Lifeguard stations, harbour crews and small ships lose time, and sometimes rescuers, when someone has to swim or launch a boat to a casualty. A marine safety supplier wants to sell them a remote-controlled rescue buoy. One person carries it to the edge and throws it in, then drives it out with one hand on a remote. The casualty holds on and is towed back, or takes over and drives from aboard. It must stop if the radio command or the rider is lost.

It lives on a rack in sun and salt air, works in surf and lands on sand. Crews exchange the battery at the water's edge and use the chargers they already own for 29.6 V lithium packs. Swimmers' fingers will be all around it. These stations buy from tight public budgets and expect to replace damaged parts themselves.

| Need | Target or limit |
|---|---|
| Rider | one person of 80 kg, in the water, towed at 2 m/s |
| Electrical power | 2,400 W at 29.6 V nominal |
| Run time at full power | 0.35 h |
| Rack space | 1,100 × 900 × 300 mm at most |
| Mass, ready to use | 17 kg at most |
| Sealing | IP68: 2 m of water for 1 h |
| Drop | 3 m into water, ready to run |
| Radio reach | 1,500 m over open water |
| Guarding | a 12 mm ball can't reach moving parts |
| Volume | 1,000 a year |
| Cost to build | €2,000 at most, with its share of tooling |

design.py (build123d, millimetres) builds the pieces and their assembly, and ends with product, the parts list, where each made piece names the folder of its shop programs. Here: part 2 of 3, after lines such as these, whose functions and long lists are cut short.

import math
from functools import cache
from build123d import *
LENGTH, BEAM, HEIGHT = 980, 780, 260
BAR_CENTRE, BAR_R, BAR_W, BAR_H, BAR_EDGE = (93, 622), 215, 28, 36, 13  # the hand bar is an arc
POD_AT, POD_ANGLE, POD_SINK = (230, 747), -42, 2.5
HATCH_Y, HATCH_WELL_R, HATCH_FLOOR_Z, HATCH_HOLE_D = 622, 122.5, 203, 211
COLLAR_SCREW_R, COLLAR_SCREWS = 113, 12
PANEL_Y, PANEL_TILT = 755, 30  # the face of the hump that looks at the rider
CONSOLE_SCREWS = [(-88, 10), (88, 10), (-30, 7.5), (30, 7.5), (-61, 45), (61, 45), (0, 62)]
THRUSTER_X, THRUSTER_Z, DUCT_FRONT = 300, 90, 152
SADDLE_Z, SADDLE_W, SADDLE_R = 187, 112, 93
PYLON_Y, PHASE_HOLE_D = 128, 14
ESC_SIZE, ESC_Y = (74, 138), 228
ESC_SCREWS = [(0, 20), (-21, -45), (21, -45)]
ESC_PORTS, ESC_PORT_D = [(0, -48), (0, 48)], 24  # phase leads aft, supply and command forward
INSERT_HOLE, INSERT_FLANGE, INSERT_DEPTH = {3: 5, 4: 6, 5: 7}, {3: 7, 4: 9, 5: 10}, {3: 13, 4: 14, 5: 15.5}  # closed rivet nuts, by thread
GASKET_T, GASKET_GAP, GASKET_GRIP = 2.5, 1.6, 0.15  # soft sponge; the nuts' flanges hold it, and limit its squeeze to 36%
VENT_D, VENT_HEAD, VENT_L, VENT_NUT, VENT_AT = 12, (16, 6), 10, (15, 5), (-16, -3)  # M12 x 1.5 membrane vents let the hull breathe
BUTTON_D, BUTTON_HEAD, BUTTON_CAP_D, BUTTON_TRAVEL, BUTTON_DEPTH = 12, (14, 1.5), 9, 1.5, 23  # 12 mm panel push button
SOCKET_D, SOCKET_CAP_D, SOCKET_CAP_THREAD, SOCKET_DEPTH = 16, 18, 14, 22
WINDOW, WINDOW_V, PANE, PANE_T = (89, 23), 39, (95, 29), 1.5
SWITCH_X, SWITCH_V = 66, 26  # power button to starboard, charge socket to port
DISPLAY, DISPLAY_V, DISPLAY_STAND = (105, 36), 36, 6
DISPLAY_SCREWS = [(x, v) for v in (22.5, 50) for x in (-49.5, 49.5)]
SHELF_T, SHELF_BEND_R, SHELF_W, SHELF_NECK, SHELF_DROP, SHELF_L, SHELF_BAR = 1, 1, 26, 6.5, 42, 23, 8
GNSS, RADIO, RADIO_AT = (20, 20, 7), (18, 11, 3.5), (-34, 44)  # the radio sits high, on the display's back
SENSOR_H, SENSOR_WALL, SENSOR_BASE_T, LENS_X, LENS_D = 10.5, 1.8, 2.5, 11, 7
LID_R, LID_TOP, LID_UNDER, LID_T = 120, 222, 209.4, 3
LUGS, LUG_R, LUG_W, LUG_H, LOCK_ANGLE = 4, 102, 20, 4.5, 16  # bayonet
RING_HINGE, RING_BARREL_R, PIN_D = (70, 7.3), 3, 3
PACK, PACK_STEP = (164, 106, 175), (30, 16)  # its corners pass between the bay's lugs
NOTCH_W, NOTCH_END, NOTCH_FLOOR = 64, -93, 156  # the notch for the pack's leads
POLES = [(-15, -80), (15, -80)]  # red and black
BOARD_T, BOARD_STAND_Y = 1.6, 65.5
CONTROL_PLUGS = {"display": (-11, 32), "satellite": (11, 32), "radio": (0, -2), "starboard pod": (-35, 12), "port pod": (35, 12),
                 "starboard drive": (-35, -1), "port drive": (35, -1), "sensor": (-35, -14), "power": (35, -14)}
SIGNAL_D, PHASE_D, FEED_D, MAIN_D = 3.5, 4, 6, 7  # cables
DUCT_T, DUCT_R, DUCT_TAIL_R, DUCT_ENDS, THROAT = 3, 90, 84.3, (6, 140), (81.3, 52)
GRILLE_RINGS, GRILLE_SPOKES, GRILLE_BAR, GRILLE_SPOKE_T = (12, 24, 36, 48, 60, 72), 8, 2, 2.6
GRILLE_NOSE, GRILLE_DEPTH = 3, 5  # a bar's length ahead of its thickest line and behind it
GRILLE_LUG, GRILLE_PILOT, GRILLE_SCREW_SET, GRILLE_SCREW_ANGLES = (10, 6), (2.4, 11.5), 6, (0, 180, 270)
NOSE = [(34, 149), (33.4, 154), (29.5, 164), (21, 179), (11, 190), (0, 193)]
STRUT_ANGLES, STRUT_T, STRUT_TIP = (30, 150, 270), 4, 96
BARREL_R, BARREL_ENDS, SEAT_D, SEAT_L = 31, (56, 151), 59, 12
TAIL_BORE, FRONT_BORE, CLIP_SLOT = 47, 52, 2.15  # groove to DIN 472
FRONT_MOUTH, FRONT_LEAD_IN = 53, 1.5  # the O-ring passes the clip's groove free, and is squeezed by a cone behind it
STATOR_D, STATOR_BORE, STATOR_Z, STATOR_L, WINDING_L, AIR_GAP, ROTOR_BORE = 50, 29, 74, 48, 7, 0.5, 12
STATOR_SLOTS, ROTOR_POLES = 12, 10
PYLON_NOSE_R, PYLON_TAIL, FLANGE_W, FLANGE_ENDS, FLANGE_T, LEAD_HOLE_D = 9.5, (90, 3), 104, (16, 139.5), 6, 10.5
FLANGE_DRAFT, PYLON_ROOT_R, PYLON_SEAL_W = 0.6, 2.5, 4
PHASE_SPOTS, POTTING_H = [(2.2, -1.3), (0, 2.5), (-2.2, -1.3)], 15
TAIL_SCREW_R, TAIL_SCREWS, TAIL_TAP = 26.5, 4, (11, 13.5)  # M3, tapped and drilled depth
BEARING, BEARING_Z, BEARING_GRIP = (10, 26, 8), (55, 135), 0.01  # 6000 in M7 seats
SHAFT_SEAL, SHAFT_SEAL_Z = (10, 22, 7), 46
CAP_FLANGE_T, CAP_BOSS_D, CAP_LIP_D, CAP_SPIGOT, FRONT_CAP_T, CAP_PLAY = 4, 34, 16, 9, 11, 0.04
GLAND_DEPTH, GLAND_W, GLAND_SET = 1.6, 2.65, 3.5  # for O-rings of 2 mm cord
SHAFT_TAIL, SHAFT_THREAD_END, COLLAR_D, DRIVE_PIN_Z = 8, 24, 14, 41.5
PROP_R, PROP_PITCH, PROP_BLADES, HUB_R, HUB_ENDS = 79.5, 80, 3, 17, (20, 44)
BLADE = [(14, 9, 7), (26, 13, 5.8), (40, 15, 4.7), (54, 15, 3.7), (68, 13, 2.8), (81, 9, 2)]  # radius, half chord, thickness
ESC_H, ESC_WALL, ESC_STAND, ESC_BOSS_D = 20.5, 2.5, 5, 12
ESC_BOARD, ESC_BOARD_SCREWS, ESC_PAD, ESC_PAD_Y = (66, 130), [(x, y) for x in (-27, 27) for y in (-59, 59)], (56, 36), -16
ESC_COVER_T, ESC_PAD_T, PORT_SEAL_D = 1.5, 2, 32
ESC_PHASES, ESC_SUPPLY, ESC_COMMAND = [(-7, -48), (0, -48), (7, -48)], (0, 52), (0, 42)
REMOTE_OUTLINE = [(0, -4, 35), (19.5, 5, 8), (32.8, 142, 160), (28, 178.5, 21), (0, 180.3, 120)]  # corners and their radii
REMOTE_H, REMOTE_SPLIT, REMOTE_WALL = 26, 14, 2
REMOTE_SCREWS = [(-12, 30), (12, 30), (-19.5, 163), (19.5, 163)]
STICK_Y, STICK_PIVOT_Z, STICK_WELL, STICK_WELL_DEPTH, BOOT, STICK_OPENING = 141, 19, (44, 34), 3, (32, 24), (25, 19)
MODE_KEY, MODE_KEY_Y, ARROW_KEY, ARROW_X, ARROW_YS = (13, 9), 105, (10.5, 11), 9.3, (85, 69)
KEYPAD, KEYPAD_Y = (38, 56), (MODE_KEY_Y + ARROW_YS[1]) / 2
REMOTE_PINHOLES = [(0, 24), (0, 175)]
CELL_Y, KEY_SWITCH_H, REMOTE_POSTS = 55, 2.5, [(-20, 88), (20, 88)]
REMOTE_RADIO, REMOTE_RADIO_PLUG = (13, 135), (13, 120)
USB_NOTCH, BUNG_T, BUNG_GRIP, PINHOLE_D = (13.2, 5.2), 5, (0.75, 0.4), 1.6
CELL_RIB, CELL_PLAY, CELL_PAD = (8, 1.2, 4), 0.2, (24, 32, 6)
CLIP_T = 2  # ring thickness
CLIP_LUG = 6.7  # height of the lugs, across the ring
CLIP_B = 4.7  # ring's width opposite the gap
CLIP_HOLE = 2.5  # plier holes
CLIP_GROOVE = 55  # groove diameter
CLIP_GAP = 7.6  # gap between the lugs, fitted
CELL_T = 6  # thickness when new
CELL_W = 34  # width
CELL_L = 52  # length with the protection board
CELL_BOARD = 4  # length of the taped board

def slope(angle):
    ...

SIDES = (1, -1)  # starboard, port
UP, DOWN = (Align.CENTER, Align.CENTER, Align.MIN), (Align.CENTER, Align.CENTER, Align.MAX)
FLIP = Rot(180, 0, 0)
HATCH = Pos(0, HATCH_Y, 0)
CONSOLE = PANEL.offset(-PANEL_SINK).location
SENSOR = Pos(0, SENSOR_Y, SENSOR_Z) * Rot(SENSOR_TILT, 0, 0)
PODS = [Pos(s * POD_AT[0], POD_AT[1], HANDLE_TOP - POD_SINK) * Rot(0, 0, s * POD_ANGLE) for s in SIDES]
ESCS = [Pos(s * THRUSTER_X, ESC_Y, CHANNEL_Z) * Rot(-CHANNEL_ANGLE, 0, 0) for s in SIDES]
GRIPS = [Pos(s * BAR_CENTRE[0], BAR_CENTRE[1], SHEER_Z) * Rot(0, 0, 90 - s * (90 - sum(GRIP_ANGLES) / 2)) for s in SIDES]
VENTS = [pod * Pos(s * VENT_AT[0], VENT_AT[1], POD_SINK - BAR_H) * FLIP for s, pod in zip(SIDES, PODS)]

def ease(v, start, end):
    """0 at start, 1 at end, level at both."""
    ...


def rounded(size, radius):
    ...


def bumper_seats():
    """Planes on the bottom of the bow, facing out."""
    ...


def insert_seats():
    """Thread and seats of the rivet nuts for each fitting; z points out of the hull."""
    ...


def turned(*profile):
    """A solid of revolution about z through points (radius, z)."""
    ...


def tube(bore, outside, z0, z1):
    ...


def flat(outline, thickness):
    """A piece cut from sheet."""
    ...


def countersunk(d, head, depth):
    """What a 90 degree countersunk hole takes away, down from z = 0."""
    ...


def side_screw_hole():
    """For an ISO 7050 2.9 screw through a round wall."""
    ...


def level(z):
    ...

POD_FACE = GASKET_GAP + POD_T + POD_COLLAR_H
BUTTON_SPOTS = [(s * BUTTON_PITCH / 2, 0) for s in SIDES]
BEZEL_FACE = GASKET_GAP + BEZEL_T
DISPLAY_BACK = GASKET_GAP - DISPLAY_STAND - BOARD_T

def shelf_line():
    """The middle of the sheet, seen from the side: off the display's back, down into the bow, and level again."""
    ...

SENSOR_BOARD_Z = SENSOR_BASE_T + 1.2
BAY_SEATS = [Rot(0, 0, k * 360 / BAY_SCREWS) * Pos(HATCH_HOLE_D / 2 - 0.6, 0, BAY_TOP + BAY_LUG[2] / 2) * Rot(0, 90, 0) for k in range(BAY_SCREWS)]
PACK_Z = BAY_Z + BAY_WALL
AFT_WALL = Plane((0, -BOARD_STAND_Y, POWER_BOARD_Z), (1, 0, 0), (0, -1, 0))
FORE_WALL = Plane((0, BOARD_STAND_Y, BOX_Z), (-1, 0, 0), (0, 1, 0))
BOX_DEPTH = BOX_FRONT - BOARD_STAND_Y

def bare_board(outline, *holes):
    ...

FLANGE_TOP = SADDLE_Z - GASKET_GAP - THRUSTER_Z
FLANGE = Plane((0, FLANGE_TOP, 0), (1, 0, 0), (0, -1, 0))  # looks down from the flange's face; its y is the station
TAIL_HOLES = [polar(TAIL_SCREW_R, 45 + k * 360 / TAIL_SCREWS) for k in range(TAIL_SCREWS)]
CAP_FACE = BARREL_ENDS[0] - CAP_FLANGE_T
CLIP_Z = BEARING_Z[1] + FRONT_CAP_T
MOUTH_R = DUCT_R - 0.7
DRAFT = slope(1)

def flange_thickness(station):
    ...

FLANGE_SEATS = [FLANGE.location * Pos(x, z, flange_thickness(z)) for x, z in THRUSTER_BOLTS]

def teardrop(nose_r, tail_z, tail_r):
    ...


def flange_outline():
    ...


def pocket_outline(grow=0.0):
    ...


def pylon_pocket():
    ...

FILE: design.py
def make_lead_potting():
    """Seals the phase leads into the foot of the pylon, so that a worn shaft seal can't flood the hull."""
    with BuildPart() as potting:
        add(pylon_pocket())
        with BuildSketch(FLANGE.offset(FLANGE_TOP - BARREL_R)):
            add(flange_outline())
            with Locations(*[(x, PYLON_Y + z) for x, z in PHASE_SPOTS]):
                Circle(PHASE_D / 2, mode=Mode.SUBTRACT)
        extrude(amount=-POTTING_H, mode=Mode.INTERSECT)
    return potting.part


def housing_casting(stock=0.0):
    """Barrel, hollow pylon and flange, drafted both ways from the pylon's thickest station; without the bores."""
    tail, front = BARREL_ENDS[0] - stock, BARREL_ENDS[1] + stock
    with BuildPart() as casting:
        extrude(FLANGE * flange_outline(), amount=FLANGE_T)
        with BuildSketch(Plane.YZ):
            stations = (FLANGE_ENDS[1], PYLON_Y, FLANGE_ENDS[0])
            Polygon(*[(FLANGE_TOP, z) for z in FLANGE_ENDS], *[(FLANGE_TOP - flange_thickness(z), z) for z in stations], align=None)
        extrude(amount=FLANGE_W, both=True, mode=Mode.INTERSECT)
        extrude(FLANGE * teardrop(PYLON_NOSE_R, *PYLON_TAIL), amount=FLANGE_TOP - BARREL_R + 4)
        fillet(casting.edges(Select.NEW), PYLON_ROOT_R)
        add(turned((0, tail), *[(BARREL_R - abs(z - PYLON_Y) * DRAFT, z) for z in (tail, PYLON_Y, front)], (0, front)))
        add(pylon_pocket(), mode=Mode.SUBTRACT)
    return casting.part


def housing_bore():
    """(radius, station) from the front: mouth, cap seat, stator seat, tail seat."""
    (tail, front), seat, cap, mouth = BARREL_ENDS, STATOR_D / 2 + 0.025, FRONT_BORE / 2, FRONT_MOUTH / 2
    return [(mouth + 0.4, front), (mouth, front - 1), (mouth, CLIP_Z), (cap, CLIP_Z - FRONT_LEAD_IN),
            (cap, BEARING_Z[1]), (seat + 0.3, BEARING_Z[1]), (seat, BEARING_Z[1] - 0.5),
            (seat, STATOR_Z), (TAIL_BORE / 2, STATOR_Z), (TAIL_BORE / 2, tail + 1), (TAIL_BORE / 2 + 0.5, tail)]


def make_motor_housing():
    tail, front = BARREL_ENDS
    with BuildPart() as housing:
        add(housing_casting())
        add(turned((0, tail), *housing_bore()[::-1], (0, front)), mode=Mode.SUBTRACT)
        add(tube(0, CLIP_GROOVE, CLIP_Z, CLIP_Z + CLIP_SLOT), mode=Mode.SUBTRACT)
        add(tube(SEAT_D, 2 * BARREL_R, tail, tail + SEAT_L), mode=Mode.SUBTRACT)
        with Locations(FLANGE.location * Pos(0, PYLON_Y)):
            Cylinder(LEAD_HOLE_D / 2, FLANGE_TOP, align=UP, mode=Mode.SUBTRACT)
        with Locations(*[(*p, tail) for p in TAIL_HOLES]):
            add(turned((0, 0), (1.5, 0), (1.5, TAIL_TAP[0]), (1.25, TAIL_TAP[0]), (1.25, TAIL_TAP[1]), (0, TAIL_TAP[1])), mode=Mode.SUBTRACT)
        with Locations(*FLANGE_SEATS):
            add(turned((0, -FLANGE_T), (2.75, -FLANGE_T), (2.75, -2.85), (6.1, 0.5), (0, 0.5)), mode=Mode.SUBTRACT)  # for ISO 10642 M5
    return housing.part


def tail_cap_profiles():
    """(radius, station) outside and inside, from the motor's side."""
    spigot, face, end = TAIL_BORE / 2 - CAP_PLAY / 2, BARREL_ENDS[0] + CAP_SPIGOT, SHAFT_SEAL_Z - 1
    bearing, seal = (BEARING[1] - BEARING_GRIP) / 2, SHAFT_SEAL[1] / 2
    return ([(spigot - 0.5, face), (spigot, face - 1), (spigot, BARREL_ENDS[0]), (SEAT_D / 2, BARREL_ENDS[0]), (SEAT_D / 2, CAP_FACE + 0.5), (SEAT_D / 2 - 0.5, CAP_FACE),
             (CAP_BOSS_D / 2, CAP_FACE), (CAP_BOSS_D / 2, end + 0.5), (CAP_BOSS_D / 2 - 0.5, end)],
            [(bearing + 0.5, face), (bearing, face - 0.5), (bearing, BEARING_Z[0]), (seal + 0.3, BEARING_Z[0]), (seal, BEARING_Z[0] - 1),
             (seal, SHAFT_SEAL_Z), (CAP_LIP_D / 2, SHAFT_SEAL_Z), (CAP_LIP_D / 2, end)])


def gland(bore, z):
    return tube(bore - 2 * GLAND_DEPTH, bore, z + GLAND_SET, z + GLAND_SET + GLAND_W)


def make_tail_cap():
    outside, inside = tail_cap_profiles()
    with BuildPart() as cap:
        add(turned(*inside, *outside[::-1]))
        add(gland(TAIL_BORE, BARREL_ENDS[0]), mode=Mode.SUBTRACT)
        with Locations(*[(*p, CAP_FACE) for p in TAIL_HOLES]):
            Hole(1.7)
    return cap.part


def front_cap_profiles():
    r, face, bearing, floor = FRONT_BORE / 2 - CAP_PLAY / 2, BEARING_Z[1], (BEARING[1] - BEARING_GRIP) / 2, BEARING_Z[1] + BEARING[2] + 0.1
    return ([(r - 0.4, face), (r, face + 0.8), (r, CLIP_Z - 0.3), (r - 0.3, CLIP_Z)],
            [(bearing + 0.5, face), (bearing, face + 0.5), (bearing, floor), (10.5, floor), (10.5, floor + 0.7)])


def make_front_cap():
    outside, inside = front_cap_profiles()
    with BuildPart() as cap:
        add(turned(*outside, (0, CLIP_Z), (0, inside[-1][1]), *inside[::-1]))
        add(gland(FRONT_BORE, BEARING_Z[1]), mode=Mode.SUBTRACT)
    return cap.part


def shaft_profiles():
    """(radius, station) from each end to the collar: thread, propeller seat, seal and bearing seat; bearing seat, rotor seat."""
    journal, seat, rotor = BEARING[0] / 2 + 0.002, BEARING[0] / 2 - 0.03, ROTOR_BORE / 2 - 0.015
    shoulder, end = BEARING_Z[0] + BEARING[2], BEARING_Z[1] + BEARING[2]
    return ([(3.2, SHAFT_TAIL), (4, SHAFT_TAIL + 0.8), (4, SHAFT_THREAD_END), (seat, SHAFT_THREAD_END + 2.5), (seat, HUB_ENDS[1]), (journal, HUB_ENDS[1] + 0.5),
             (journal, shoulder), (COLLAR_D / 2, shoulder)],
            [(journal - 0.5, end), (journal, end - 0.5), (journal, BEARING_Z[1]), (rotor - 0.3, BEARING_Z[1]), (rotor, BEARING_Z[1] - 0.5),
             (rotor, STATOR_Z), (COLLAR_D / 2, STATOR_Z)])


def make_shaft():
    aft, fore = shaft_profiles()
    with BuildPart() as shaft:
        add(turned((0, aft[0][1]), *aft, *fore[::-1], (0, fore[0][1])))
        add(tube(6.2, 8, SHAFT_THREAD_END - 2.5, SHAFT_THREAD_END), mode=Mode.SUBTRACT)  # relief of the M8 thread
        with Locations((0, 0, DRIVE_PIN_Z)):
            Cylinder(PIN_D / 2 - 0.005, COLLAR_D, rotation=(90, 0, 0), mode=Mode.SUBTRACT)
    return shaft.part


def blade():
    """Lens sections on a helicoid of constant pitch."""
    middle, edge = sum(HUB_ENDS) / 2, 1.1
    wires = []
    for x, half, thick in BLADE:
        faces = [Edge.make_spline([Vector(x, f * half, middle + PROP_PITCH * math.atan2(f * half, x) / math.tau + side * (edge + (thick - edge) * (1 - f * f)) / 2)
                                   for f in (side * k / 3 for k in range(-3, 4))], parameters=list(range(7))) for side in SIDES]
        wires.append(Wire([faces[0], Edge.make_line(faces[0] @ 1, faces[1] @ 0), faces[1], Edge.make_line(faces[1] @ 1, faces[0] @ 0)]))
    return Solid.make_loft(wires) & Solid.make_cylinder(PROP_R, HEIGHT).rotate(Axis.Z, 180)


@cache
def make_right_propeller():
    aft, fore = HUB_ENDS
    bore = BEARING[0] / 2
    with BuildPart() as propeller:
        add(turned((bore, aft), (HUB_R - 0.25, aft), (HUB_R, fore), (bore + 0.6, fore), (bore + 0.22, fore - 0.5)).rotate(Axis.Z, 60))
        with PolarLocations(0, PROP_BLADES):
            add(blade())
        with BuildSketch(level(fore)):  # cored between three ribs
            Circle(HUB_R - 3.5)
            Circle(9, mode=Mode.SUBTRACT)
            with PolarLocations(HUB_R - 6, PROP_BLADES):
                Rectangle(8, 3, mode=Mode.SUBTRACT)
        extrude(amount=aft + 4 - fore, taper=0.6, mode=Mode.SUBTRACT)
        with BuildSketch(level(fore)):  # slot for the drive pin, which also takes the thrust
            Rectangle(PIN_D + 0.3, 20)
        extrude(amount=DRIVE_PIN_Z - PIN_D / 2 - fore, taper=0.6, mode=Mode.SUBTRACT)
    return propeller.part


def make_left_propeller():
    return mirror(make_right_propeller(), Plane.XZ)


def duct_wall():
    """Outside and inside of the duct, (radius, station) at its tail, throat, waist and mouth."""
    (tail, mouth), (throat_r, throat_z) = DUCT_ENDS, THROAT
    waist = (throat_z + mouth) / 2
    return ([(DUCT_TAIL_R, tail), (DUCT_TAIL_R + 0.45, throat_z), (MOUTH_R - 3.1, waist), (MOUTH_R, mouth)],
            [(throat_r + 0.45, tail), THROAT, (MOUTH_R - 3.1 - DUCT_T, waist), (MOUTH_R - DUCT_T, mouth)])


def grille_seats(front):
    """Where the screws of a grille go in through the duct's wall."""
    r, z = (MOUTH_R - 0.5, DUCT_ENDS[1] - GRILLE_SCREW_SET) if front else (DUCT_TAIL_R + 0.05, DUCT_ENDS[0] + GRILLE_SCREW_SET)
    return [Rot(0, 0, angle) * Pos(r, 0, z) * Rot(0, 90, 0) for angle in GRILLE_SCREW_ANGLES]


def pylon_slot():
    with BuildPart() as slot:
        with BuildSketch(FLANGE):
            with BuildLine():
                end = CenterArc((0, PYLON_TAIL[0]), PYLON_TAIL[1] + 0.7, 190, 160)
                half = PYLON_NOSE_R + 0.7
                Polyline(end @ 1, (half, PYLON_Y - 2), (half + 0.5, DUCT_FRONT), (-half - 0.5, DUCT_FRONT), (-half, PYLON_Y - 2), end @ 0)
            make_face()
        extrude(amount=20)
    return slot.part


@cache
def duct_moulding():
    """Hangs on the motor's tail by three vanes and a hub; the slot in its top straddles the pylon."""
    outside, inside = duct_wall()
    hub, hub_end = SEAT_D / 2 + 0.1, BARREL_ENDS[0] + SEAT_L - 1
    with BuildPart() as duct:
        with BuildSketch(level(CAP_FACE)):
            with PolarLocations((hub + DUCT_R) / 2 + 0.5, len(STRUT_ANGLES), STRUT_ANGLES[0]):
                Rectangle(DUCT_R - hub - 1, STRUT_T)
        extrude(amount=STRUT_TIP - CAP_FACE, taper=1)
        add(turned((hub, CAP_FACE), (THROAT[0] + 1.5, CAP_FACE), (inside[2][0] + 1.5, STRUT_TIP), (hub + 1.5, hub_end - 1)), mode=Mode.INTERSECT)
        with BuildSketch(Plane.YZ):
            with BuildLine():
                Polyline(outside[1], outside[0], inside[0], inside[1])
                ThreePointArc(*inside[1:])
                Line(inside[3], outside[3])
                ThreePointArc(*outside[1:])
            make_face()
        revolve(axis=Axis.Z)
        eye = CAP_BOSS_D / 2 + 0.5
        add(turned((eye, CAP_FACE - DUCT_T), (hub + 1.5, CAP_FACE - DUCT_T), (hub + DUCT_T, CAP_FACE), (hub + DUCT_T - 0.2, hub_end), (hub + 0.7, hub_end),
                   (hub + 0.15, hub_end - 1), (hub, CAP_FACE), (eye, CAP_FACE)))
        add(pylon_slot(), mode=Mode.SUBTRACT)
        with Locations(*[Pos(*p, CAP_FACE - DUCT_T) * FLIP for p in TAIL_HOLES]):
            add(countersunk(3.4, 6.72, DUCT_T + 0.5), mode=Mode.SUBTRACT)
    return duct.part


def make_duct():
    with BuildPart() as duct:
        add(duct_moulding())
        with Locations(*grille_seats(True), *grille_seats(False)):
            add(side_screw_hole(), mode=Mode.SUBTRACT)
    return duct.part


def bar_section(thickness, x=0.0):
    """(across, along the stream): rounded ahead and tapered behind."""
    side = [(0.35, -GRILLE_DEPTH), (thickness / 2, 0), (0.42 * thickness, 0.6 * GRILLE_NOSE), (0.35, GRILLE_NOSE)]
    return [(x + u, v) for u, v in side] + [(x - u, v) for u, v in side[::-1]]


def grille_bars(rings, inner, outer, z):
    """Streamlined rings and spokes that keep a finger out, thickest at z."""
    with BuildPart() as spoke:
        with BuildSketch(Plane.YZ.offset(inner)):
            Polygon(*bar_section(GRILLE_SPOKE_T), align=None)
        extrude(amount=outer - inner)
    with BuildPart() as bars:
        with Locations((0, 0, z)):
            with PolarLocations(0, GRILLE_SPOKES):
                add(spoke.part)
            add([turned(*bar_section(GRILLE_BAR, r)).rotate(Axis.Z, 20) for r in rings])
    return bars.part


def grille_lugs(front, r, z):
    """Three lugs that reach into the duct and take its screws."""
    seats = grille_seats(front)
    reach = seats[0].position.Z - z
    with BuildPart() as lugs:
        with BuildSketch(level(z)):
            with Locations(*[Rot(0, 0, angle) * Pos(r - GRILLE_LUG[0] / 2, 0) for angle in GRILLE_SCREW_ANGLES]):
                Rectangle(*GRILLE_LUG)
        extrude(amount=reach + math.copysign(3.5, reach), taper=0.6)
    return lugs.part


def make_outlet_grille():
    tail, bore = DUCT_ENDS[0], duct_wall()[1][0][0]
    end = tail - GRILLE_DEPTH
    with BuildPart() as grille:
        add(turned((bore - 1, tail), (bore - 0.6, end), (DUCT_TAIL_R - 1.5, end), (DUCT_TAIL_R - 0.05, end + 1.5), (DUCT_TAIL_R, tail)).rotate(Axis.Z, 20))
        add(grille_bars(GRILLE_RINGS, GRILLE_RINGS[0], bore - 0.4, tail))
        add(tube(0, 2 * GRILLE_RINGS[0], tail - 2.5, tail))
        add(grille_lugs(False, bore - 0.15, tail))
        with Locations(*grille_seats(False)):
            Cylinder(GRILLE_PILOT[0] / 2, GRILLE_PILOT[1], align=DOWN, mode=Mode.SUBTRACT)
    return grille.part


def lug_pockets():
    with BuildPart() as pockets:
        with BuildSketch(level(NOSE[0][1])):
            with Locations(*[Rot(0, 0, angle) * Pos(MOUTH_R - DUCT_T - 4.8, 0) for angle in GRILLE_SCREW_ANGLES]):
                SlotOverall(7.6, 2.6)
        extrude(amount=-10, taper=1)
    return pockets.part


def make_intake_grille():
    """The duct's lip, the guard and the motor's nose cone in one."""
    mouth, bore, (skirt, root) = DUCT_ENDS[1], MOUTH_R - DUCT_T, NOSE[0]
    with BuildPart() as grille:
        add(turned((bore - 0.6, mouth), (MOUTH_R, mouth), (DUCT_R, root), (DUCT_R - 0.03, DUCT_FRONT - 1), (DUCT_R - 1.5, DUCT_FRONT + 1), (bore, DUCT_FRONT + 2), (bore - 0.7, root)).rotate(Axis.Z, 20))
        with BuildSketch(Plane.XZ.rotated((0, 0, 20))):
            with BuildLine():
                hollow = [(max(r - 2.5, 0), z - 2.5 * ease(z, root, NOSE[-1][1])) for r, z in NOSE]
                for line in (NOSE, hollow):
                    Spline(*line, tangents=((-0.03, 1), (-1, 0)))
                Line(NOSE[-1], hollow[-1])
                Polyline(NOSE[0], (skirt - 0.1, root - 6), (hollow[0][0] + 0.5, root - 6), hollow[0])
            make_face()
        revolve(axis=Axis.Z)
        add(grille_bars([skirt + k * (bore - skirt) / 5 for k in range(1, 5)], skirt - 1.8, bore + 0.3, root).rotate(Axis.Z, 180 / GRILLE_SPOKES))
        add(grille_lugs(True, bore - 0.45, root))
        add(lug_pockets(), mode=Mode.SUBTRACT)
        with Locations(*grille_seats(True)):
            Cylinder(GRILLE_PILOT[0] / 2, GRILLE_PILOT[1], align=DOWN, mode=Mode.SUBTRACT)
    return grille.part


def make_pylon_gasket():
    """A ring round the leads' way, narrow enough that the hull's wall doesn't creep away from it."""
    with BuildSketch() as outline:
        add(pocket_outline(PYLON_SEAL_W))
        add(pocket_outline(), mode=Mode.SUBTRACT)
    return flat(outline.sketch, GASKET_T)


# ---- Speed controller
ESC_BOARD_Z = ESC_WALL + ESC_STAND


def make_drive_case():
    """A tray whose floor the stream cools; the bridge's heat reaches it through a pad on the raised field."""
    with BuildPart() as case:
        extrude(level(ESC_H) * rounded(ESC_SIZE, 10), amount=-ESC_H, taper=1.5)
        fillet(case.edges().group_by(Axis.Z)[0], 4)
        with BuildPart(mode=Mode.SUBTRACT) as room:
            extrude(level(ESC_H) * rounded([v - 2 * ESC_WALL - 1 for v in ESC_SIZE], 7), amount=ESC_WALL - ESC_H, taper=1.5)
            fillet(room.edges().group_by(Axis.Z)[0], 1)
        extrude(Pos(0, ESC_PAD_Y, ESC_WALL) * rounded(ESC_PAD, 4), amount=ESC_STAND - 1.6, taper=2)
        for spots, d, height in ((ESC_SCREWS, ESC_BOSS_D, ESC_H - ESC_WALL), (ESC_BOARD_SCREWS, 6.5, ESC_STAND)):
            with BuildSketch(level(ESC_WALL)):
                with Locations(*spots):
                    Circle(d / 2)
            extrude(amount=height, taper=1)
        with Locations(*[(*p, ESC_BOARD_Z) for p in ESC_BOARD_SCREWS]):
            Cone(1.15, 1.25, 5.6, align=DOWN, mode=Mode.SUBTRACT)
        with Locations(*ESC_SCREWS):
            add(turned((0, 0), (5.6, 0), (2.75, 2.85), (3.1, ESC_H), (0, ESC_H)), mode=Mode.SUBTRACT)  # for ISO 10642 M5
    return case.part


def make_drive_cover():
    """Bonded to the case's rim and bosses, it makes the controller one sealed module."""
    with BuildSketch() as outline:
        RectangleRounded(*ESC_SIZE, 10)
        with Locations(*ESC_PORTS):
            Circle(ESC_PORT_D / 2, mode=Mode.SUBTRACT)
        with Locations(*ESC_SCREWS):
            Circle(2.75, mode=Mode.SUBTRACT)
    return flat(outline.sketch, ESC_COVER_T)


def make_drive_gasket():
    """A ring round one port, near enough to a screw that the hull's wall doesn't give way."""
    with BuildSketch() as outline:
        Circle(PORT_SEAL_D / 2)
        Circle(ESC_PORT_D / 2, mode=Mode.SUBTRACT)
    return flat(outline.sketch, GASKET_T)


# ---- Remote
STICK_FLOOR = REMOTE_H - STICK_WELL_DEPTH
KEY_SPOTS = [(0, MODE_KEY_Y)] + [(s * ARROW_X, y) for y in ARROW_YS for s in SIDES]


def remote_outline(grow=0.0):
    corners = REMOTE_OUTLINE + [(-x, y, r) for x, y, r in REMOTE_OUTLINE[-2:0:-1]]
    with BuildSketch() as outline:
        with BuildLine():
            arcs = []
            for before, (x, y, r), after in zip(corners[-1:] + corners, corners, corners[1:] + corners):
                into, away = Vector(x - before[0], y - before[1]).normalized(), Vector(after[0] - x, after[1] - y).normalized()
                run = r * slope(into.get_angle(away) / 2)
                arcs.append(TangentArc(Vector(x, y) - into * run, Vector(x, y) + away * run, tangent=into))
            for arc, following in zip(arcs, arcs[1:] + arcs):
                Line(arc @ 1, following @ 0)
        make_face()
        if grow:
            offset(amount=grow)
    return outline.sketch


def remote_half(t, z, height, edge):
    with BuildPart() as half:
        extrude(level(z) * remote_outline(-t), amount=height - math.copysign(t, height), taper=2)
        fillet(half.edges().group_by(Axis.Z)[-1 if height > 0 else 0], edge - t)
    return half.part


def stick_well(t):
    with BuildPart() as dish:
        extrude(Pos(0, STICK_Y, REMOTE_H) * rounded([v + 2 * t for v in STICK_WELL], 13 + t), amount=-STICK_WELL_DEPTH - t, taper=20)
    return dish.part


def key_outlines(grow):
    """The mode key, and four leaf-shaped keys whose pointed corners look up and outward, and down and inward."""
    with BuildSketch() as leaf:
        Rectangle(*[v + 2 * grow for v in ARROW_KEY])
        corners = leaf.vertices()
        fillet([v for v in corners if v.X * v.Y < 0 < v.Y], 7 + grow)
        fillet(leaf.vertices().sort_by_distance((9, -9))[0], 4.5 + grow)
        fillet([leaf.vertices().sort_by_distance((9 * s, 9 * s))[0] for s in SIDES], 1 + grow)
    with BuildSketch() as keys:
        for y, turn in zip(ARROW_YS, (0, 180)):
            with Locations(Pos(ARROW_X, y) * Rot(0, 0, turn)):
                add(leaf.sketch)
        mirror(about=Plane.YZ)
        with Locations(KEY_SPOTS[0]):
            RectangleRounded(*[v + 2 * grow for v in MODE_KEY], 1 + grow)
    return keys.sketch


def socket_notch():
    """With the gap in the gasket below it, it lets in a USB-C plug's body of 12.35 x 6.5."""
    with BuildPart() as notch:
        with BuildSketch(Plane.XZ):
            with Locations((0, REMOTE_SPLIT)):
                Trapezoid(*USB_NOTCH, 87, align=(Align.CENTER, Align.MIN))
        extrude(amount=5, both=True)
    return notch.part


def make_socket_bung():
    with BuildSketch() as outline:
        Trapezoid(USB_NOTCH[0] + 2 * BUNG_GRIP[0], USB_NOTCH[1] + GASKET_GAP + 2 * BUNG_GRIP[1], 87)
    return flat(outline.sketch, BUNG_T)


def make_remote_top():
    height = REMOTE_H - REMOTE_SPLIT
    with BuildPart() as top:
        add(remote_half(0, REMOTE_SPLIT, height, 4))
        add(remote_half(REMOTE_WALL, REMOTE_SPLIT, height, 4) - stick_well(REMOTE_WALL), mode=Mode.SUBTRACT)
        add(stick_well(0), mode=Mode.SUBTRACT)
        with BuildSketch(level(REMOTE_H)):
            add(key_outlines(0.25))
            with Locations((0, STICK_Y)):
                RectangleRounded(*STICK_OPENING, 2)
            with Locations(*REMOTE_PINHOLES):
                Circle(PINHOLE_D / 2)
        extrude(amount=-8, dir=(0, 0, 1), mode=Mode.SUBTRACT)
        with BuildSketch(level(REMOTE_H - REMOTE_WALL)):
            with Locations(*REMOTE_SCREWS):
                Circle(2.6)
        extrude(amount=REMOTE_WALL - height, taper=1)
        with Locations(*[(*p, REMOTE_SPLIT) for p in REMOTE_SCREWS]):
            Cylinder(0.9, 7, align=UP, mode=Mode.SUBTRACT)
        add(socket_notch(), mode=Mode.SUBTRACT)
    return top.part


def make_remote_bottom():
    rim, seat = REMOTE_SPLIT - GASKET_GAP, REMOTE_SPLIT - BOARD_T
    with BuildPart() as bottom:
        add(remote_half(0, rim, -rim, 6))
        add(remote_half(REMOTE_WALL, rim, -rim, 6), mode=Mode.SUBTRACT)
        with Locations(*REMOTE_SCREWS):
            add(turned((0, 1), (3.9, 1), (3.7, seat), (0, seat)))
            add(turned((0, 0), (2.5, 0), (2.35, seat - REMOTE_WALL), (1.25, seat - REMOTE_WALL), (1.25, seat), (0, seat)), mode=Mode.SUBTRACT)
        with Locations(*REMOTE_POSTS):  # under the keys
            add(turned((0, 1), (1.4, 1), (1.2, seat), (0, seat)))
        with BuildSketch(Pos(0, CELL_Y + CELL_L / 2, REMOTE_WALL)):  # ribs round the cell
            with GridLocations(CELL_W / 2, CELL_L + CELL_RIB[1] + 2 * CELL_PLAY, 2, 2):
                Rectangle(*CELL_RIB[:2])
            with GridLocations(CELL_W + CELL_RIB[1] + 2 * CELL_PLAY, CELL_PAD[1], 2, 2):
                Rectangle(*CELL_RIB[:2], rotation=90)
        extrude(amount=CELL_RIB[2], taper=1)
    return bottom.part


def make_cell_pad():
    return flat(rounded(CELL_PAD[:2], 4), CELL_PAD[2])


def make_remote_gasket():
    with BuildSketch() as outline:
        add(remote_outline())
        add(remote_outline(-REMOTE_WALL - 1.1), mode=Mode.SUBTRACT)
        Rectangle(USB_NOTCH[0], 10, mode=Mode.SUBTRACT)  # the bung closes the ring
    return flat(outline.sketch, GASKET_T)


def make_keypad():
    """A mat on a skirt that stands on the board; a plunger under each key works its switch."""
    roof = REMOTE_H - REMOTE_WALL
    with BuildPart() as keypad:
        extrude(Pos(0, KEYPAD_Y, REMOTE_SPLIT) * rounded(KEYPAD, 5), amount=roof - REMOTE_SPLIT + 0.2, taper=1)
        extrude(Pos(0, KEYPAD_Y, REMOTE_SPLIT) * rounded([v - 4 for v in KEYPAD], 3), amount=roof - REMOTE_SPLIT - 1, taper=1, mode=Mode.SUBTRACT)
        extrude(level(roof) * key_outlines(0), amount=REMOTE_WALL + 1.2, dir=(0, 0, 1))
        fillet(keypad.edges().group_by(Axis.Z)[-1], 0.6)
        with Locations(*[(*p, roof) for p in KEY_SPOTS]):
            Cone(2, 2.3, roof - REMOTE_SPLIT - KEY_SWITCH_H - 0.1, align=DOWN)
    return keypad.part


def make_stick_boot():
    with BuildPart() as boot:
        extrude(rounded(BOOT, 3), amount=2.5, taper=8)
        extrude(level(2.5) * rounded(STICK_OPENING, 2), amount=-1.6, mode=Mode.SUBTRACT)
        add(turned((0, 0.5), (8, 0.5), (3, 4.5), (0, 4.5)))
        add(turned((0, 0), (7, 0), (1.8, 3.9), (1.8, 5), (0, 5)), mode=Mode.SUBTRACT)
    return boot.part


# ---- Bought parts
def make_screw(d, length, head, high=0.0, key=0.0):
    """Countersunk if the head has no height, else domed; with a hexagon socket, or else cross-recessed and pointed."""
    sunk_head = [(d / 2, (d - head) / 2), (head / 2, 0)]
    domed_head = [(d / 2, 0), (head / 2, 0), (head / 2, high * 0.3), (head * 0.42, high * 0.65), (head * 0.27, high)]
    tip = [(d * 0.4, -length), (d / 2, d * 0.1 - length)] if key else [(d * 0.1, -length), (d / 2, d * 0.8 - length)]
    with BuildPart() as screw:
        add(turned((0, -length), *tip, *(domed_head if high else sunk_head), (0, high)))
        with BuildSketch(level(high)):
            if key:
                RegularPolygon(key / 2, 6, major_radius=False)
            else:
                Rectangle(d * 0.9, d * 0.22)
                Rectangle(d * 0.22, d * 0.9)
        extrude(amount=-0.4 * d, mode=Mode.SUBTRACT)
    return screw.part


def make_rivet_nut(thread):
    """Closed end, as it goes in; the flange stands on z = 0."""
    body, depth = INSERT_HOLE[thread] / 2, INSERT_DEPTH[thread]
    return turned((0, -depth - 1), (body - 0.5, -depth - 1), (body, -depth - 0.5), (body, 0), (INSERT_FLANGE[thread] / 2, 0), (INSERT_FLANGE[thread] / 2, GASKET_GAP),
                  (thread / 2 + 0.3, GASKET_GAP), (thread / 2 + 0.3, -5), (thread / 2, -5), (thread / 2, -depth), (0, -depth))


def make_nut(d, across, height):
    with BuildPart() as nut:
        with BuildSketch():
            RegularPolygon(across / 2, 6, major_radius=False)
            Circle(d / 2, mode=Mode.SUBTRACT)
        extrude(amount=height)
    return nut.part


def make_lock_nut():
    with BuildPart() as nut:
        add(make_nut(8, 13, 6.8))
        add(turned((4, 6.8), (6.1, 6.8), (5.2, 9.2), (4, 9.2)))
    return nut.part


def make_pin(length):
    r = PIN_D / 2
    return turned((0, 0), (r - 0.15, 0), (r, 0.5), (r, length - 0.5), (r - 0.15, length), (0, length))


def make_o_ring(bore, cord):
    with BuildPart() as ring:
        Torus((bore + cord) / 2, cord / 2)
    return ring.part


def make_shaft_seal():
    """Its sprung lip faces the water, at z = 0; the second lip faces the motor."""
    r, outside, w = SHAFT_SEAL[0] / 2, SHAFT_SEAL[1] / 2, SHAFT_SEAL[2]
    return turned((outside - 1.6, 0), (outside, 0), (outside, w), (r + 1, w), (r, w - 0.4), (r + 1.4, w - 2), (r, 2), (r + 1.6, 0.4), (r + 2.5, 0.8), (r + 2.3, w - 2), (outside - 1.6, w - 2))


def make_clip_ring():
    outer = CLIP_GROOVE / 2  # it presses on the groove's floor
    reach, across = outer - CLIP_LUG + CLIP_HOLE, CLIP_GAP / 2 + CLIP_HOLE  # a plier hole from the middle of the ring, and of the gap
    turn = math.asin(across / reach)
    with BuildPart() as ring:
        with BuildSketch() as flat:
            Circle(outer + CLIP_B)
            with Locations((0, -0.2 * CLIP_B)):
                Circle(outer - 0.8 * CLIP_B, mode=Mode.SUBTRACT)  # off centre: the ring thins towards its lugs
            with Locations(Location((0, 0, 0), (0, 0, math.degrees(turn)))):
                with Locations((-CLIP_GAP / 4, -outer)):
                    Rectangle(2 * CLIP_HOLE + CLIP_GAP / 2, 2 * CLIP_LUG)
            mirror(about=Plane.YZ)
            Circle(outer, mode=Mode.INTERSECT)
            Rectangle(CLIP_GAP, 2 * outer, align=(Align.CENTER, Align.MAX), mode=Mode.SUBTRACT)
            fillet(flat.vertices(), 0.2 * CLIP_B)
            with Locations(*[(side * across, -reach * math.cos(turn)) for side in (-1, 1)]):
                Circle(CLIP_HOLE / 2, mode=Mode.SUBTRACT)  # for the pliers
        extrude(amount=CLIP_T)
    return ring.part


def make_cell_cell():
    with BuildPart() as cell:
        with Locations((0, (CELL_L - CELL_BOARD) / 2, CELL_T / 2)):
            Box(CELL_W, CELL_L - CELL_BOARD, CELL_T)
        fillet(cell.edges().filter_by(Axis.Y), CELL_T * 0.3)  # the folded sides
        chamfer(cell.faces().sort_by(Axis.Y)[0].edges(), 0.4)
        with Locations((0, CELL_L - CELL_BOARD / 2 - 0.2, CELL_T * 0.25)):
            Box(CELL_W - 3, CELL_BOARD - 0.4, 0.3)  # the sealed edge of the foil, under the board
    return cell.part


def make_cell_tape():
    with BuildPart() as tape:
        with Locations((0, CELL_L - CELL_BOARD / 2, CELL_T * 0.5)):
            Box(CELL_W - 1.5, CELL_BOARD, CELL_T * 0.8)
        fillet(tape.edges().filter_by(Axis.X), CELL_T * 0.12)
        with Locations((0, CELL_L - CELL_BOARD / 2 - 0.2, CELL_T * 0.25)):
            Box(CELL_W - 3, CELL_BOARD - 0.4, 0.3, mode=Mode.SUBTRACT)
    return tape.part


def stator_slots():
    with BuildSketch() as slots:
        with PolarLocations(STATOR_BORE / 2 + 4.7, STATOR_SLOTS, 15):
            Trapezoid(6, 5.6, 75, rotation=90)
    return slots.sketch


def make_stator():
    with BuildPart() as stator:
        with BuildSketch():
            Circle(STATOR_D / 2)
            Circle(STATOR_BORE / 2, mode=Mode.SUBTRACT)
            add(stator_slots(), mode=Mode.SUBTRACT)
            with PolarLocations(STATOR_BORE / 2, STATOR_SLOTS, 15):
                Rectangle(5, 1.6, mode=Mode.SUBTRACT)
        extrude(amount=STATOR_L)
    return stator.part


def make_winding():
    """The conductors in the slots, and the potted heads of the coils at both ends of the stack."""
    inner, outer = STATOR_BORE / 2 + 1.5, STATOR_D / 2 - 2.5
    head = turned((inner, 0), (outer, 0), (outer, WINDING_L - 2), (outer - 2, WINDING_L), (inner + 2, WINDING_L), (inner, WINDING_L - 2))
    with BuildPart() as winding:
        extrude(stator_slots(), amount=STATOR_L, dir=(0, 0, 1))
        add([FLIP * head, Pos(0, 0, STATOR_L) * head])
    return winding.part


def make_rotor():
    with BuildPart() as rotor:
        add(tube(ROTOR_BORE, STATOR_BORE - 2 * AIR_GAP, 0, STATOR_L))
        with PolarLocations(STATOR_BORE / 2, ROTOR_POLES, 18):
            Box(6, 0.6, STATOR_L, align=UP, mode=Mode.SUBTRACT)
    return rotor.part


def make_button_body():
    head, high = BUTTON_HEAD
    with BuildPart() as body:
        add(turned((0, 5 - BUTTON_DEPTH), (BUTTON_D / 2 - 1, 5 - BUTTON_DEPTH), (BUTTON_D / 2 - 1, -12), (BUTTON_D / 2, -12), (BUTTON_D / 2, 0), (head / 2, 0), (head / 2, high - 0.7),
                   (head / 2 - 0.7, high), (BUTTON_CAP_D / 2 + 0.1, high), (BUTTON_CAP_D / 2 + 0.1, -3 - BUTTON_TRAVEL), (0, -3 - BUTTON_TRAVEL)))
        with Locations(*[(s * 1.5, 0, -BUTTON_DEPTH) for s in SIDES]):
            Box(0.5, 2.2, 5, align=UP)
    return body.part


def make_button_cap():
    with BuildPart() as cap:
        add(tube(0, BUTTON_CAP_D, -3, BUTTON_HEAD[1] + 0.5))
        fillet(cap.edges().sort_by(Axis.Z)[-1], 0.5)
    return cap.part


def make_charge_socket():
    r, thread = SOCKET_D / 2, SOCKET_CAP_THREAD / 2
    with BuildPart() as socket:
        add(turned((0, 5 - SOCKET_DEPTH), (r, 5 - SOCKET_DEPTH), (r, 0), (r + 1.5, 0), (r + 1.5, 1.5), (thread, 1.5), (thread, 6), (thread - 1.5, 6), (thread - 1.5, -4), (0, -4)))
        with Locations(*[(s * 2.5, 0, -SOCKET_DEPTH) for s in SIDES]):
            Cylinder(1.25, SOCKET_DEPTH + 3, align=UP)
    return socket.part


def make_charge_cap():
    with BuildPart() as cap:
        add(turned((SOCKET_CAP_THREAD / 2, 1.5), (SOCKET_CAP_D / 2, 1.5), (SOCKET_CAP_D / 2, 7), (SOCKET_CAP_D / 2 - 1, 8), (0, 8), (0, 6.5), (SOCKET_CAP_THREAD / 2, 6.5)))
        with PolarLocations(SOCKET_CAP_D / 2 + 0.3, 18, 10):
            Cylinder(0.8, 20, mode=Mode.SUBTRACT)
    return cap.part


def make_display():
    with BuildPart() as display:
        add(bare_board(Pos(0, DISPLAY_V) * rounded(DISPLAY, 4), (2.4, DISPLAY_SCREWS)))
        with Locations((0, WINDOW_V, BOARD_T)):
            Box(WINDOW[0] + 3, WINDOW[1] + 3, DISPLAY_STAND - 0.2, align=UP)
        with Locations((30, DISPLAY_V)):
            Box(10, 4.5, 6, align=DOWN)  # socket
    return display.part


def make_receiver():
    with BuildPart() as receiver:
        Box(*GNSS[:2], 3, align=UP)
        extrude(rounded((GNSS[0] - 2, GNSS[1] - 2), 2), amount=GNSS[2])  # patch antenna
    return receiver.part


def make_radio():
    with BuildPart() as radio:
        Box(*RADIO[:2], 1, align=UP)
        Box(RADIO[0] - 5, RADIO[1] - 2, RADIO[2], align=UP)
    return radio.part


def make_vent():
    across, high = VENT_HEAD
    with BuildPart() as vent:
        with BuildSketch():
            RegularPolygon(across / 2, 6, major_radius=False, rotation=30)
        extrude(amount=high / 2)
        add(turned((0, -VENT_L), (VENT_D / 2, -VENT_L), (VENT_D / 2, 0), (across / 2 - 0.3, 0), (across / 2 - 0.3, high - 1), (across / 2 - 1.3, high), (0, high)))
    return vent.part


def make_lens():
    with BuildPart() as lens:
        add(turned((0, -0.8), (LENS_D / 2 + 1, -0.8), (LENS_D / 2 + 1, 0), (LENS_D / 2, 0), (LENS_D / 2, SENSOR_WALL + 1.5), (0, SENSOR_WALL + 1.5)))
        fillet(lens.edges().sort_by(Axis.Z)[-1], 1.5)
    return lens.part


def make_pack():
    with BuildPart() as pack:
        extrude(rounded(PACK[:2], 10), amount=PACK[2])
        chamfer(pack.edges().filter_by(Plane.XY), 2)
        with Locations((0, -PACK[1] / 2, PACK[2])):  # the shoulder where its leads leave
            Box(NOTCH_W, 2 * PACK_STEP[0], 2 * PACK_STEP[1], mode=Mode.SUBTRACT)
        with Locations(*[(s * 50, 0, PACK[2]) for s in SIDES]):  # lifting straps
            Box(16, 70, 12, align=UP)
            Box(16, 66, 10, align=UP, mode=Mode.SUBTRACT)
    return pack.part


def make_pole_socket():
    return turned((0, -20), (4.5, -20), (4.5, -10), (6, -10), (6, 0), (9, 0), (9, 3), (4.5, 3), (4, 2.5), (4, -9), (0, -9))


def make_pole_plug():
    return turned((0, -8), (3.5, -8), (4, -7), (4, 3), (7.5, 3), (7.5, 16), (5, 22), (0, 22))

def make_stick_base():
    with BuildPart() as base:
        Box(16, 16, STICK_FLOOR - REMOTE_SPLIT - 1, align=UP)
        with Locations((0, 0, STICK_PIVOT_Z - REMOTE_SPLIT)):
            Sphere(4.6, mode=Mode.SUBTRACT)
    return base.part


def make_stick():
    with BuildPart() as stick:
        Sphere(4.5)
        add(turned((0, 0), (2, 0), (2, 11), (5.5, 13), (5.5, 15), (4.8, 16), (3.8, 16), (3, 15.2), (0, 15)))
    return stick.part


# ---- Where the pieces go
THRUSTERS = [Plane((s * THRUSTER_X, 0, THRUSTER_Z), (-1, 0, 0), (0, 1, 0)).location for s in SIDES]
CASES = [esc * Pos(0, 0, -GASKET_GAP - ESC_COVER_T - ESC_H) for esc in ESCS]
SQUEEZED = Pos(0, 0, (GASKET_GAP - GASKET_T) / 2)  # a gasket is drawn at its free thickness, with half its squeeze on each face
BUTTONS = [pod * Pos(p) for pod in PODS for p in BUTTON_SPOTS] + [CONSOLE * Pos(SWITCH_X, SWITCH_V)]
BUTTON_SEATS = [b * Pos(0, 0, POD_FACE) for b in BUTTONS[:-1]] + [BUTTONS[-1] * Pos(0, 0, BEZEL_FACE)]
CHARGE = CONSOLE * Pos(-SWITCH_X, SWITCH_V, BEZEL_FACE)
SHELF = CONSOLE * Pos(0, DISPLAY_SCREWS[0][1], DISPLAY_BACK)
RECEIVER = SHELF * Pos(0, *list(shelf_line() @ 1)[:2]) * Rot(-PANEL_TILT, 0, 0) * Pos(0, -GNSS[1] / 2, SHELF_T / 2)
SENSOR_BASE = SENSOR * Pos(0, 0, GASKET_GAP)
POD_SCREWS = [pod * Pos(0, 0, POD_SINK - BAR_H) * FLIP for pod in PODS]
RINGS = [HATCH * Pos(0, 0, LID_TOP) * Rot(0, 0, angle) for angle in (0, 180)]
POWER, CONTROL = HATCH * AFT_WALL.location, HATCH * FORE_WALL.location
POLE_SEATS = [HATCH * Pos(*p, NOTCH_FLOOR) for p in POLES]
REMOTE = Pos(-575, 290, 0) * Rot(0, 0, -35)
STICK = REMOTE * Pos(0, STICK_Y, STICK_PIVOT_Z)
BUNG = REMOTE * Pos(0, REMOTE_WALL, REMOTE_SPLIT + (USB_NOTCH[1] - GASKET_GAP) / 2) * Rot(90, 0, 0)
REMOTE_SEATS = [REMOTE * Pos(*p, REMOTE_SPLIT - BOARD_T - REMOTE_WALL) * FLIP for p in REMOTE_SCREWS]
NUT_H, SEALING_WASHER_T, SHIM_T, GRIP_SHIM_T, SCREW_SEAL_T = 3, 1.5, 0.8, 0.5, 0.5
POWER_PLUGS = {"plus": (-15, 33), "minus": (15, 33), "starboard": (24, -35), "port": (-24, -35), "charge": (-42, -14), "link": (-42, 14), "button": (42, 14)}


def point(place, *local):
    return [round(v, 3) for v in (place * Pos(*local or (0, 0, 0))).position]


def heading(place, *local):
    return [round(v, 5) for v in (place * Pos(*local or (0, 0, 1))).position - place.position]


def copies(name, *numbers):
    return [f"{name}-{n}" for n in numbers]


def share(name, k, each):
    """The copies of a piece that belong to the k-th of several like groups."""
    return copies(name, *range((k - 1) * each + 1, k * each + 1))


# ---- Harness
def cable(d, colour, *stations):
    """Stations are (point, heading); a bare point takes its heading from its neighbours."""
    points = [Vector(s[0] if len(s) == 2 else s) for s in stations]
    ways = [Vector(s[1]) if len(s) == 2 else (points[k + 1] - points[k]).normalized() + (points[k] - points[k - 1]).normalized() for k, s in enumerate(stations)]
    return {"d": d, "finish": f"{colour} rubber", "through": [["hull", list(p), list(w.normalized())] for p, w in zip(points, ways)]}


def rising(place, spot, *heights):
    return [(point(place, *spot, z), heading(place)) for z in heights]


def sinking(place, spot, *heights):
    return [(point(place, *spot, z), heading(place, 0, 0, -1)) for z in heights]


def from_controller(plug):
    return rising(CONTROL, CONTROL_PLUGS[plug], BOARD_T, BOX_DEPTH + 12)


def round_the_bay(s, z):
    return [((s * 70, HATCH_Y + 122, z), (s, 0, 0)), ((s * 118, HATCH_Y + 70, z), (0, -1, 0))]


def harness():
    board = ESC_BOARD_Z + BOARD_T
    runs = []
    for (x, y), seat, plug, colour in zip(POLES, POLE_SEATS, ("plus", "minus"), ("red", "black")):
        start, top = PACK_STEP[0] - PACK[1] / 2 - 8, NOTCH_FLOOR + 22
        runs.append(cable(MAIN_D, colour, *rising(HATCH, (x, start), PACK_Z + PACK[2] - PACK_STEP[1], top),
                          (point(HATCH, x, (start + y) / 2, top + (start - y) / 2), (0, -1, 0)), *sinking(HATCH, (x, y), top)))
        runs.append(cable(MAIN_D, colour, *sinking(seat, (0, 0), -20), (point(POWER, *POWER_PLUGS[plug], BOARD_T + 4), (0, 0.55, -1))))
    for k, (s, side, thruster, case) in enumerate(zip(SIDES, ("starboard", "port"), THRUSTERS, CASES)):
        for (x, z), pad, colour in zip(PHASE_SPOTS, ESC_PHASES, ("blue", "yellow", "orange")):
            runs.append(cable(PHASE_D, colour, *[(point(thruster, x, y, PYLON_Y + z), (0, 0, 1)) for y in (STATOR_D / 2 - 2.5, FLANGE_TOP + 7)],
                              ((s * THRUSTER_X + pad[0] * 0.7, PYLON_Y + 31, SADDLE_Z + 32), (0, 1, 0)), *sinking(case, pad, ESC_H + 24, board)))
        for pole, colour in zip(SIDES, ("red", "black")):
            u, v = POWER_PLUGS[side]
            runs.append(cable(FEED_D, colour, *rising(POWER, (u - pole * 3.6, v), BOARD_T, 30), (s * 85, 470, 62 + pole * 4), (s * 190, 425, 135 + pole * 4), (s * 268, 345, 180 + pole * 4),
                              *sinking(case, (ESC_SUPPLY[0] - pole * 3.6, ESC_SUPPLY[1]), ESC_H + 22, board)))
        runs.append(cable(SIGNAL_D, "grey", *from_controller(f"{side} drive"), *round_the_bay(s, 125), (s * 160, 500, 160), (s * 272, 335, 196), *sinking(case, ESC_COMMAND, ESC_H + 28, board)))
        outer, inner = BUTTON_SEATS[2 * k:2 * k + 2][::s]
        tabs = 2 - BUTTON_DEPTH
        runs.append(cable(SIGNAL_D, "grey", *from_controller(f"{side} pod"), (s * 75, 755, 140), (s * 150, 762, 142), (point(inner, -s * 2, 0, tabs), (s, -0.2, 0))))
        runs.append(cable(2.5, "grey", (point(inner, s * 2, 0, tabs), heading(inner, s, -1.2, 0)), (point(PODS[k], 0, -6.2, POD_FACE + tabs), heading(inner, s, 0, 0)),
                          (point(outer, -s * 2, 0, tabs), heading(inner, s, 1.2, 0))))
    runs.append(cable(SIGNAL_D, "grey", *from_controller("sensor"), *round_the_bay(1, 112), (105, 520, 105), (30, 432, 115), *rising(SENSOR_BASE, (0, 0), -25, SENSOR_BOARD_Z)))
    runs.append(cable(SIGNAL_D, "grey", *from_controller("power"), *round_the_bay(-1, 112), (-116, 555, 95), ((-78, 505, 86), (1, 0, 0)), *sinking(POWER, POWER_PLUGS["link"], 20, BOARD_T)))
    runs.append(cable(SIGNAL_D, "grey", *from_controller("display"), ((22, 780, 150), (0.1, 1, 0)), *rising(CONSOLE, (30, DISPLAY_V), DISPLAY_BACK - 40, DISPLAY_BACK - 6)))
    runs.append(cable(SIGNAL_D, "grey", *from_controller("radio"), ((-24, 800, 140), (-0.2, 1, 0.3)), *rising(CONSOLE, RADIO_AT, DISPLAY_BACK - 50, DISPLAY_BACK - RADIO[2])))
    runs.append(cable(2, "grey", (point(REMOTE, REMOTE_RADIO[0], REMOTE_RADIO[1] - RADIO[1] / 2 + 1, REMOTE_WALL + 2), heading(REMOTE, 0, -1, 0)),
                      *rising(REMOTE, REMOTE_RADIO_PLUG, REMOTE_SPLIT - BOARD_T)))
    runs.append(cable(SIGNAL_D, "grey", *from_controller("satellite"), ((-42, 790, 178), (0, 1, 0.2)), (point(RECEIVER, -GNSS[0] / 2, 0, 2), (1, 0, 0))))
    runs.append(cable(SIGNAL_D, "grey", *sinking(BUTTON_SEATS[-1], (0, 0), -BUTTON_DEPTH, -BUTTON_DEPTH - 10), (84, 792, 172), ((128, 700, 152), (0, -1, -0.1)), (122, 555, 100),
                      ((80, 505, 86), (-1, 0, 0)), *sinking(POWER, POWER_PLUGS["button"], 20, BOARD_T)))
    for pole, colour in zip(SIDES, ("red", "black")):
        u, v = POWER_PLUGS["charge"]
        runs.append(cable(SIGNAL_D, colour, *sinking(CHARGE, (-pole * 2.5, 0), -SOCKET_DEPTH, -SOCKET_DEPTH - 10), (-84 - pole * 2.5, 792, 172), ((-128, 700, 152 + pole * 2), (0, -1, -0.1)),
                          (-126, 555, 78 + pole * 2), ((-82, 500, 58 + pole * 2), (1, 0, 0)), *sinking(POWER, (u - pole * 2.5, v), 22, BOARD_T)))
        end = CELL_Y + CELL_L
        runs.append(cable(1, colour, (point(REMOTE, -pole * 1.25, end, REMOTE_WALL + 3), heading(REMOTE, 0, 1, 0)), *rising(REMOTE, (-pole * 1.25, end + 13), REMOTE_SPLIT - BOARD_T)))
    return runs


# ---- Order of assembly
ABOVE, BELOW, AHEAD, ASTERN = [0, 0, 1], [0, 0, -1], [0, 1, 0], [0, -1, 0]


def put(names, way, travel):
    return {"put": [names] if isinstance(names, str) else names, "from": way, "travel": travel}


def group(name, first, *steps):
    return {"group": name, "steps": [{"put": [first]}, *steps]}


def stretched(name):
    return {"put": [name], "in_place": "opened"}


def rivet_nuts(thread):
    return [seat for size, seats in insert_seats().values() if size == thread for seat in seats]


def rivet_nut_steps():
    steps = {}
    for thread in INSERT_HOLE:
        for n, seat in enumerate(rivet_nuts(thread), 1):
            steps.setdefault(tuple(heading(seat)), []).append(f"Rivet nut M{thread}-{n}")
    return [put(names, way, 60) for way, names in steps.items()]


def button_steps(n):
    seat = BUTTON_SEATS[n - 1]
    return [put([f"Button body-{n}", f"Button cap-{n}"], heading(seat), 35), put(f"Panel nut M12-{n}", heading(seat, 0, 0, -1), 45)]


def drive_steps(k):
    up, down = heading(ESCS[0]), heading(ESCS[0], 0, 0, -1)
    aft, fore = 2 * k - 1, 2 * k
    seats = [THRUSTERS[k - 1] * seat for seat in grille_seats(True)]
    return [group(f"controller {k}", f"Drive case-{k}", put(f"Thermal pad-{k}", up, 30), put(f"Drive board-{k}", up, 30), put(share("Board screw", k, 4), up, 30),
                  put(f"Drive cover-{k}", up, 30), put(share("Drive gasket", k, 2), up, 30)),
            put(f"@controller {k}", down, 80), put(share("Case screw", k, 3), down, 60),
            group(f"rotor {k}", f"Shaft-{k}", put(f"Motor rotor-{k}", AHEAD, 80),
                  put([f"Bearing inner-{aft}", f"Bearing outer-{aft}"], ASTERN, 65), put([f"Bearing inner-{fore}", f"Bearing outer-{fore}"], AHEAD, 20)),
            group(f"tail cap {k}", f"Tail cap-{k}", stretched(f"Tail O-ring-{k}"), put(f"Shaft seal-{k}", AHEAD, 30)),
            group(f"front cap {k}", f"Front cap-{k}", stretched(f"Front O-ring-{k}")),
            group(f"motor {k}", f"Motor housing-{k}", put([f"Motor stator-{k}", f"Motor winding-{k}"], AHEAD, 100), {"put": [f"Lead potting-{k}"], "in_place": "poured"}, put(f"@tail cap {k}", ASTERN, 30),
                  put(f"@rotor {k}", AHEAD, 160), put(f"@front cap {k}", AHEAD, 30), put(f"Circlip-{k}", AHEAD, 20), put(f"Drive pin-{k}", BELOW, 50), put(f"Intake grille-{k}", AHEAD, 40),
                  put(f"Pylon gasket-{k}", ABOVE, 20)),
            put(f"@motor {k}", BELOW, 120), put(share("Pylon screw", k, 4), BELOW, 200),
            put(f"Duct-{k}", ASTERN, 160), put(share("Tail screw", k, TAIL_SCREWS), ASTERN, 80), put(("Right", "Left")[k - 1] + " propeller-1", ASTERN, 60),
            put(f"Propeller washer-{k}", ASTERN, 30), put(f"Propeller nut-{k}", ASTERN, 30), put(f"Outlet grille-{k}", ASTERN, 30),
            *[put(share("Grille screw", k, 6)[n::3], heading(seat), 20) for n, seat in enumerate(seats)]]


def pod_steps(k):
    under_opening = Vector(point(BUTTONS[k], 0, 0, POD_SINK - BAR_H)) - VENTS[k - 1].position
    return [group(f"pod {k}", ("Starboard", "Port")[k - 1] + " pod-1", *button_steps(2 * k - 1), *button_steps(2 * k)),
            put(f"Vent-{k}", BELOW, 30), {"put": [f"Vent nut-{k}"], "path": [[0, 0, 8], list(under_opening), [0, 0, 60]]},
            put(f"Pod gasket-{k}", ABOVE, 60), put(f"@pod {k}", ABOVE, 80), put(f"Sealing washer-{k}", BELOW, 30), put(f"Pod screw-{k}", BELOW, 30),
            put(f"Grip-{k}", heading(GRIPS[k - 1], 1, 0, 0), 60), *[put(share(f"Grip {name}", k, 2), BELOW, 20) for name in ("shim", "washer", "screw")]]


def deck_steps():
    front, back, out = heading(CONSOLE), heading(CONSOLE, 0, 0, -1), heading(SENSOR)
    return [group("console", "Bezel-1", put("Pane-1", front, 20), *button_steps(len(BUTTONS)), put("Charge socket-1", front, 35), put("Panel nut M16-1", back, 35),
                  put("Display-1", back, 30), put("Antenna shelf-1", back, 30),
                  put(share("Display screw", 1, 4), back, 30), put("Satellite receiver-1", ABOVE, 15), put("Radio-1", back, 20)),
            put("Console gasket-1", front, 40), put("@console", front, 110), put(share("Deck screw", 1, len(CONSOLE_SCREWS)), front, 30), put("Fascia-1", front, 30), put("Charge cap-1", front, 20),
            put("Sensor gasket-1", out, 30), put("Sensor base-1", out, 30), put(copies("Deck screw", 8, 9), out, 30), put("Sensor board-1", out, 30),
            group("sensor cover", "Sensor cover-1", put(share("Lens", 1, 2), heading(SENSOR, 0, 0, -1), 20)), put("@sensor cover", out, 30),
            put("Bumper-1", AHEAD, 160),
            *[put(f"Bumper {name}-{n}", heading(seat), 30) for n, seat in enumerate(bumper_seats(), 1) for name in ("shim", "washer", "screw")],
            put(["Starboard reflector-1", "Port reflector-1"], ABOVE, 60)]


def hatch_steps():
    return [group("bay", "Bay-1", put(share("Pole socket", 1, 2), ABOVE, 70), put(copies("Panel nut M12", 6, 7), BELOW, 150),
                  put("Power board-1", ASTERN, 60), put(share("Post screw", 1, 4), ASTERN, 60), put("Control board-1", AHEAD, 60), put(share("Post screw", 2, 4), AHEAD, 60),
                  put("Box gasket-1", AHEAD, 40), put("Box cover-1", AHEAD, 40), put(share("Cover screw", 1, 4), AHEAD, 40),
                  put("Collar-1", ABOVE, 40), *[put(f"Bay screw-{n}", heading(seat), 20) for n, seat in enumerate(BAY_SEATS, 1)], put("Keel pad-1", BELOW, 20)),
            put("Collar gasket-1", ABOVE, 60), put("@bay", ABOVE, 260), put(share("Collar screw", 1, COLLAR_SCREWS), ABOVE, 40),
            put("Battery pack-1", ABOVE, 260), put("Black plug-1", ABOVE, 90), put("Red plug-1", ABOVE, 90), put("Lid pad-1", ABOVE, 60),
            group("lid", "Lid-1", put("Lid seal-1", BELOW, 30), put(share("Ring base", 1, 2), ABOVE, 20), put(share("Ring screw", 1, 4), ABOVE, 30),
                  put(share("Pull ring", 1, 2), ABOVE, 20), put(share("Hinge pin", 1, 2), AHEAD, 50)),
            {**put("@lid", ABOVE, 60), "turn": {"at": point(HATCH), "axis": ABOVE, "angle": -LOCK_ANGLE}}]


def remote_steps():
    return [group("remote", "Remote bottom-1", put(["Remote cell-1", "Cell protection-1"], ABOVE, 30), put("Cell pad-1", ABOVE, 30), put("Radio-2", ABOVE, 30),
                  put("Remote board-1", ABOVE, 30), put(["Stick base-1", "Stick-1"], ABOVE, 30), put("Keypad-1", ABOVE, 30),
                  put("Remote gasket-1", ABOVE, 40), put("Remote top-1", ABOVE, 40), put(share("Screw seal", 1, 4), BELOW, 30), put(share("Remote screw", 1, 4), BELOW, 30),
                  put("Stick boot-1", ABOVE, 30), put(share("Light pipe", 1, 2), ABOVE, 20), put("Socket bung-1", heading(REMOTE, 0, -1, 0), 20)),
            put("@remote", ABOVE, 50)]


def made(name, material, finish, **more):
    return {name: {"folder": name.lower().replace(" ", "_"), "material": material, "finish": finish, **more}}


def bought(name, article, material, finish, grams, **more):
    return {name: {"bought": article, "material": material, "finish": finish, "grams": grams, **more}}


def stainless(name, article):
    return {name: {"bought": article, "material": "stainless steel 316", "finish": "stainless steel"}}


def thread(male, d, pitch, z0, z1, at=(0, 0)):
    return {"male": male, "d": d, "pitch": pitch, "from": [*at, z0], "to": [*at, z1]}
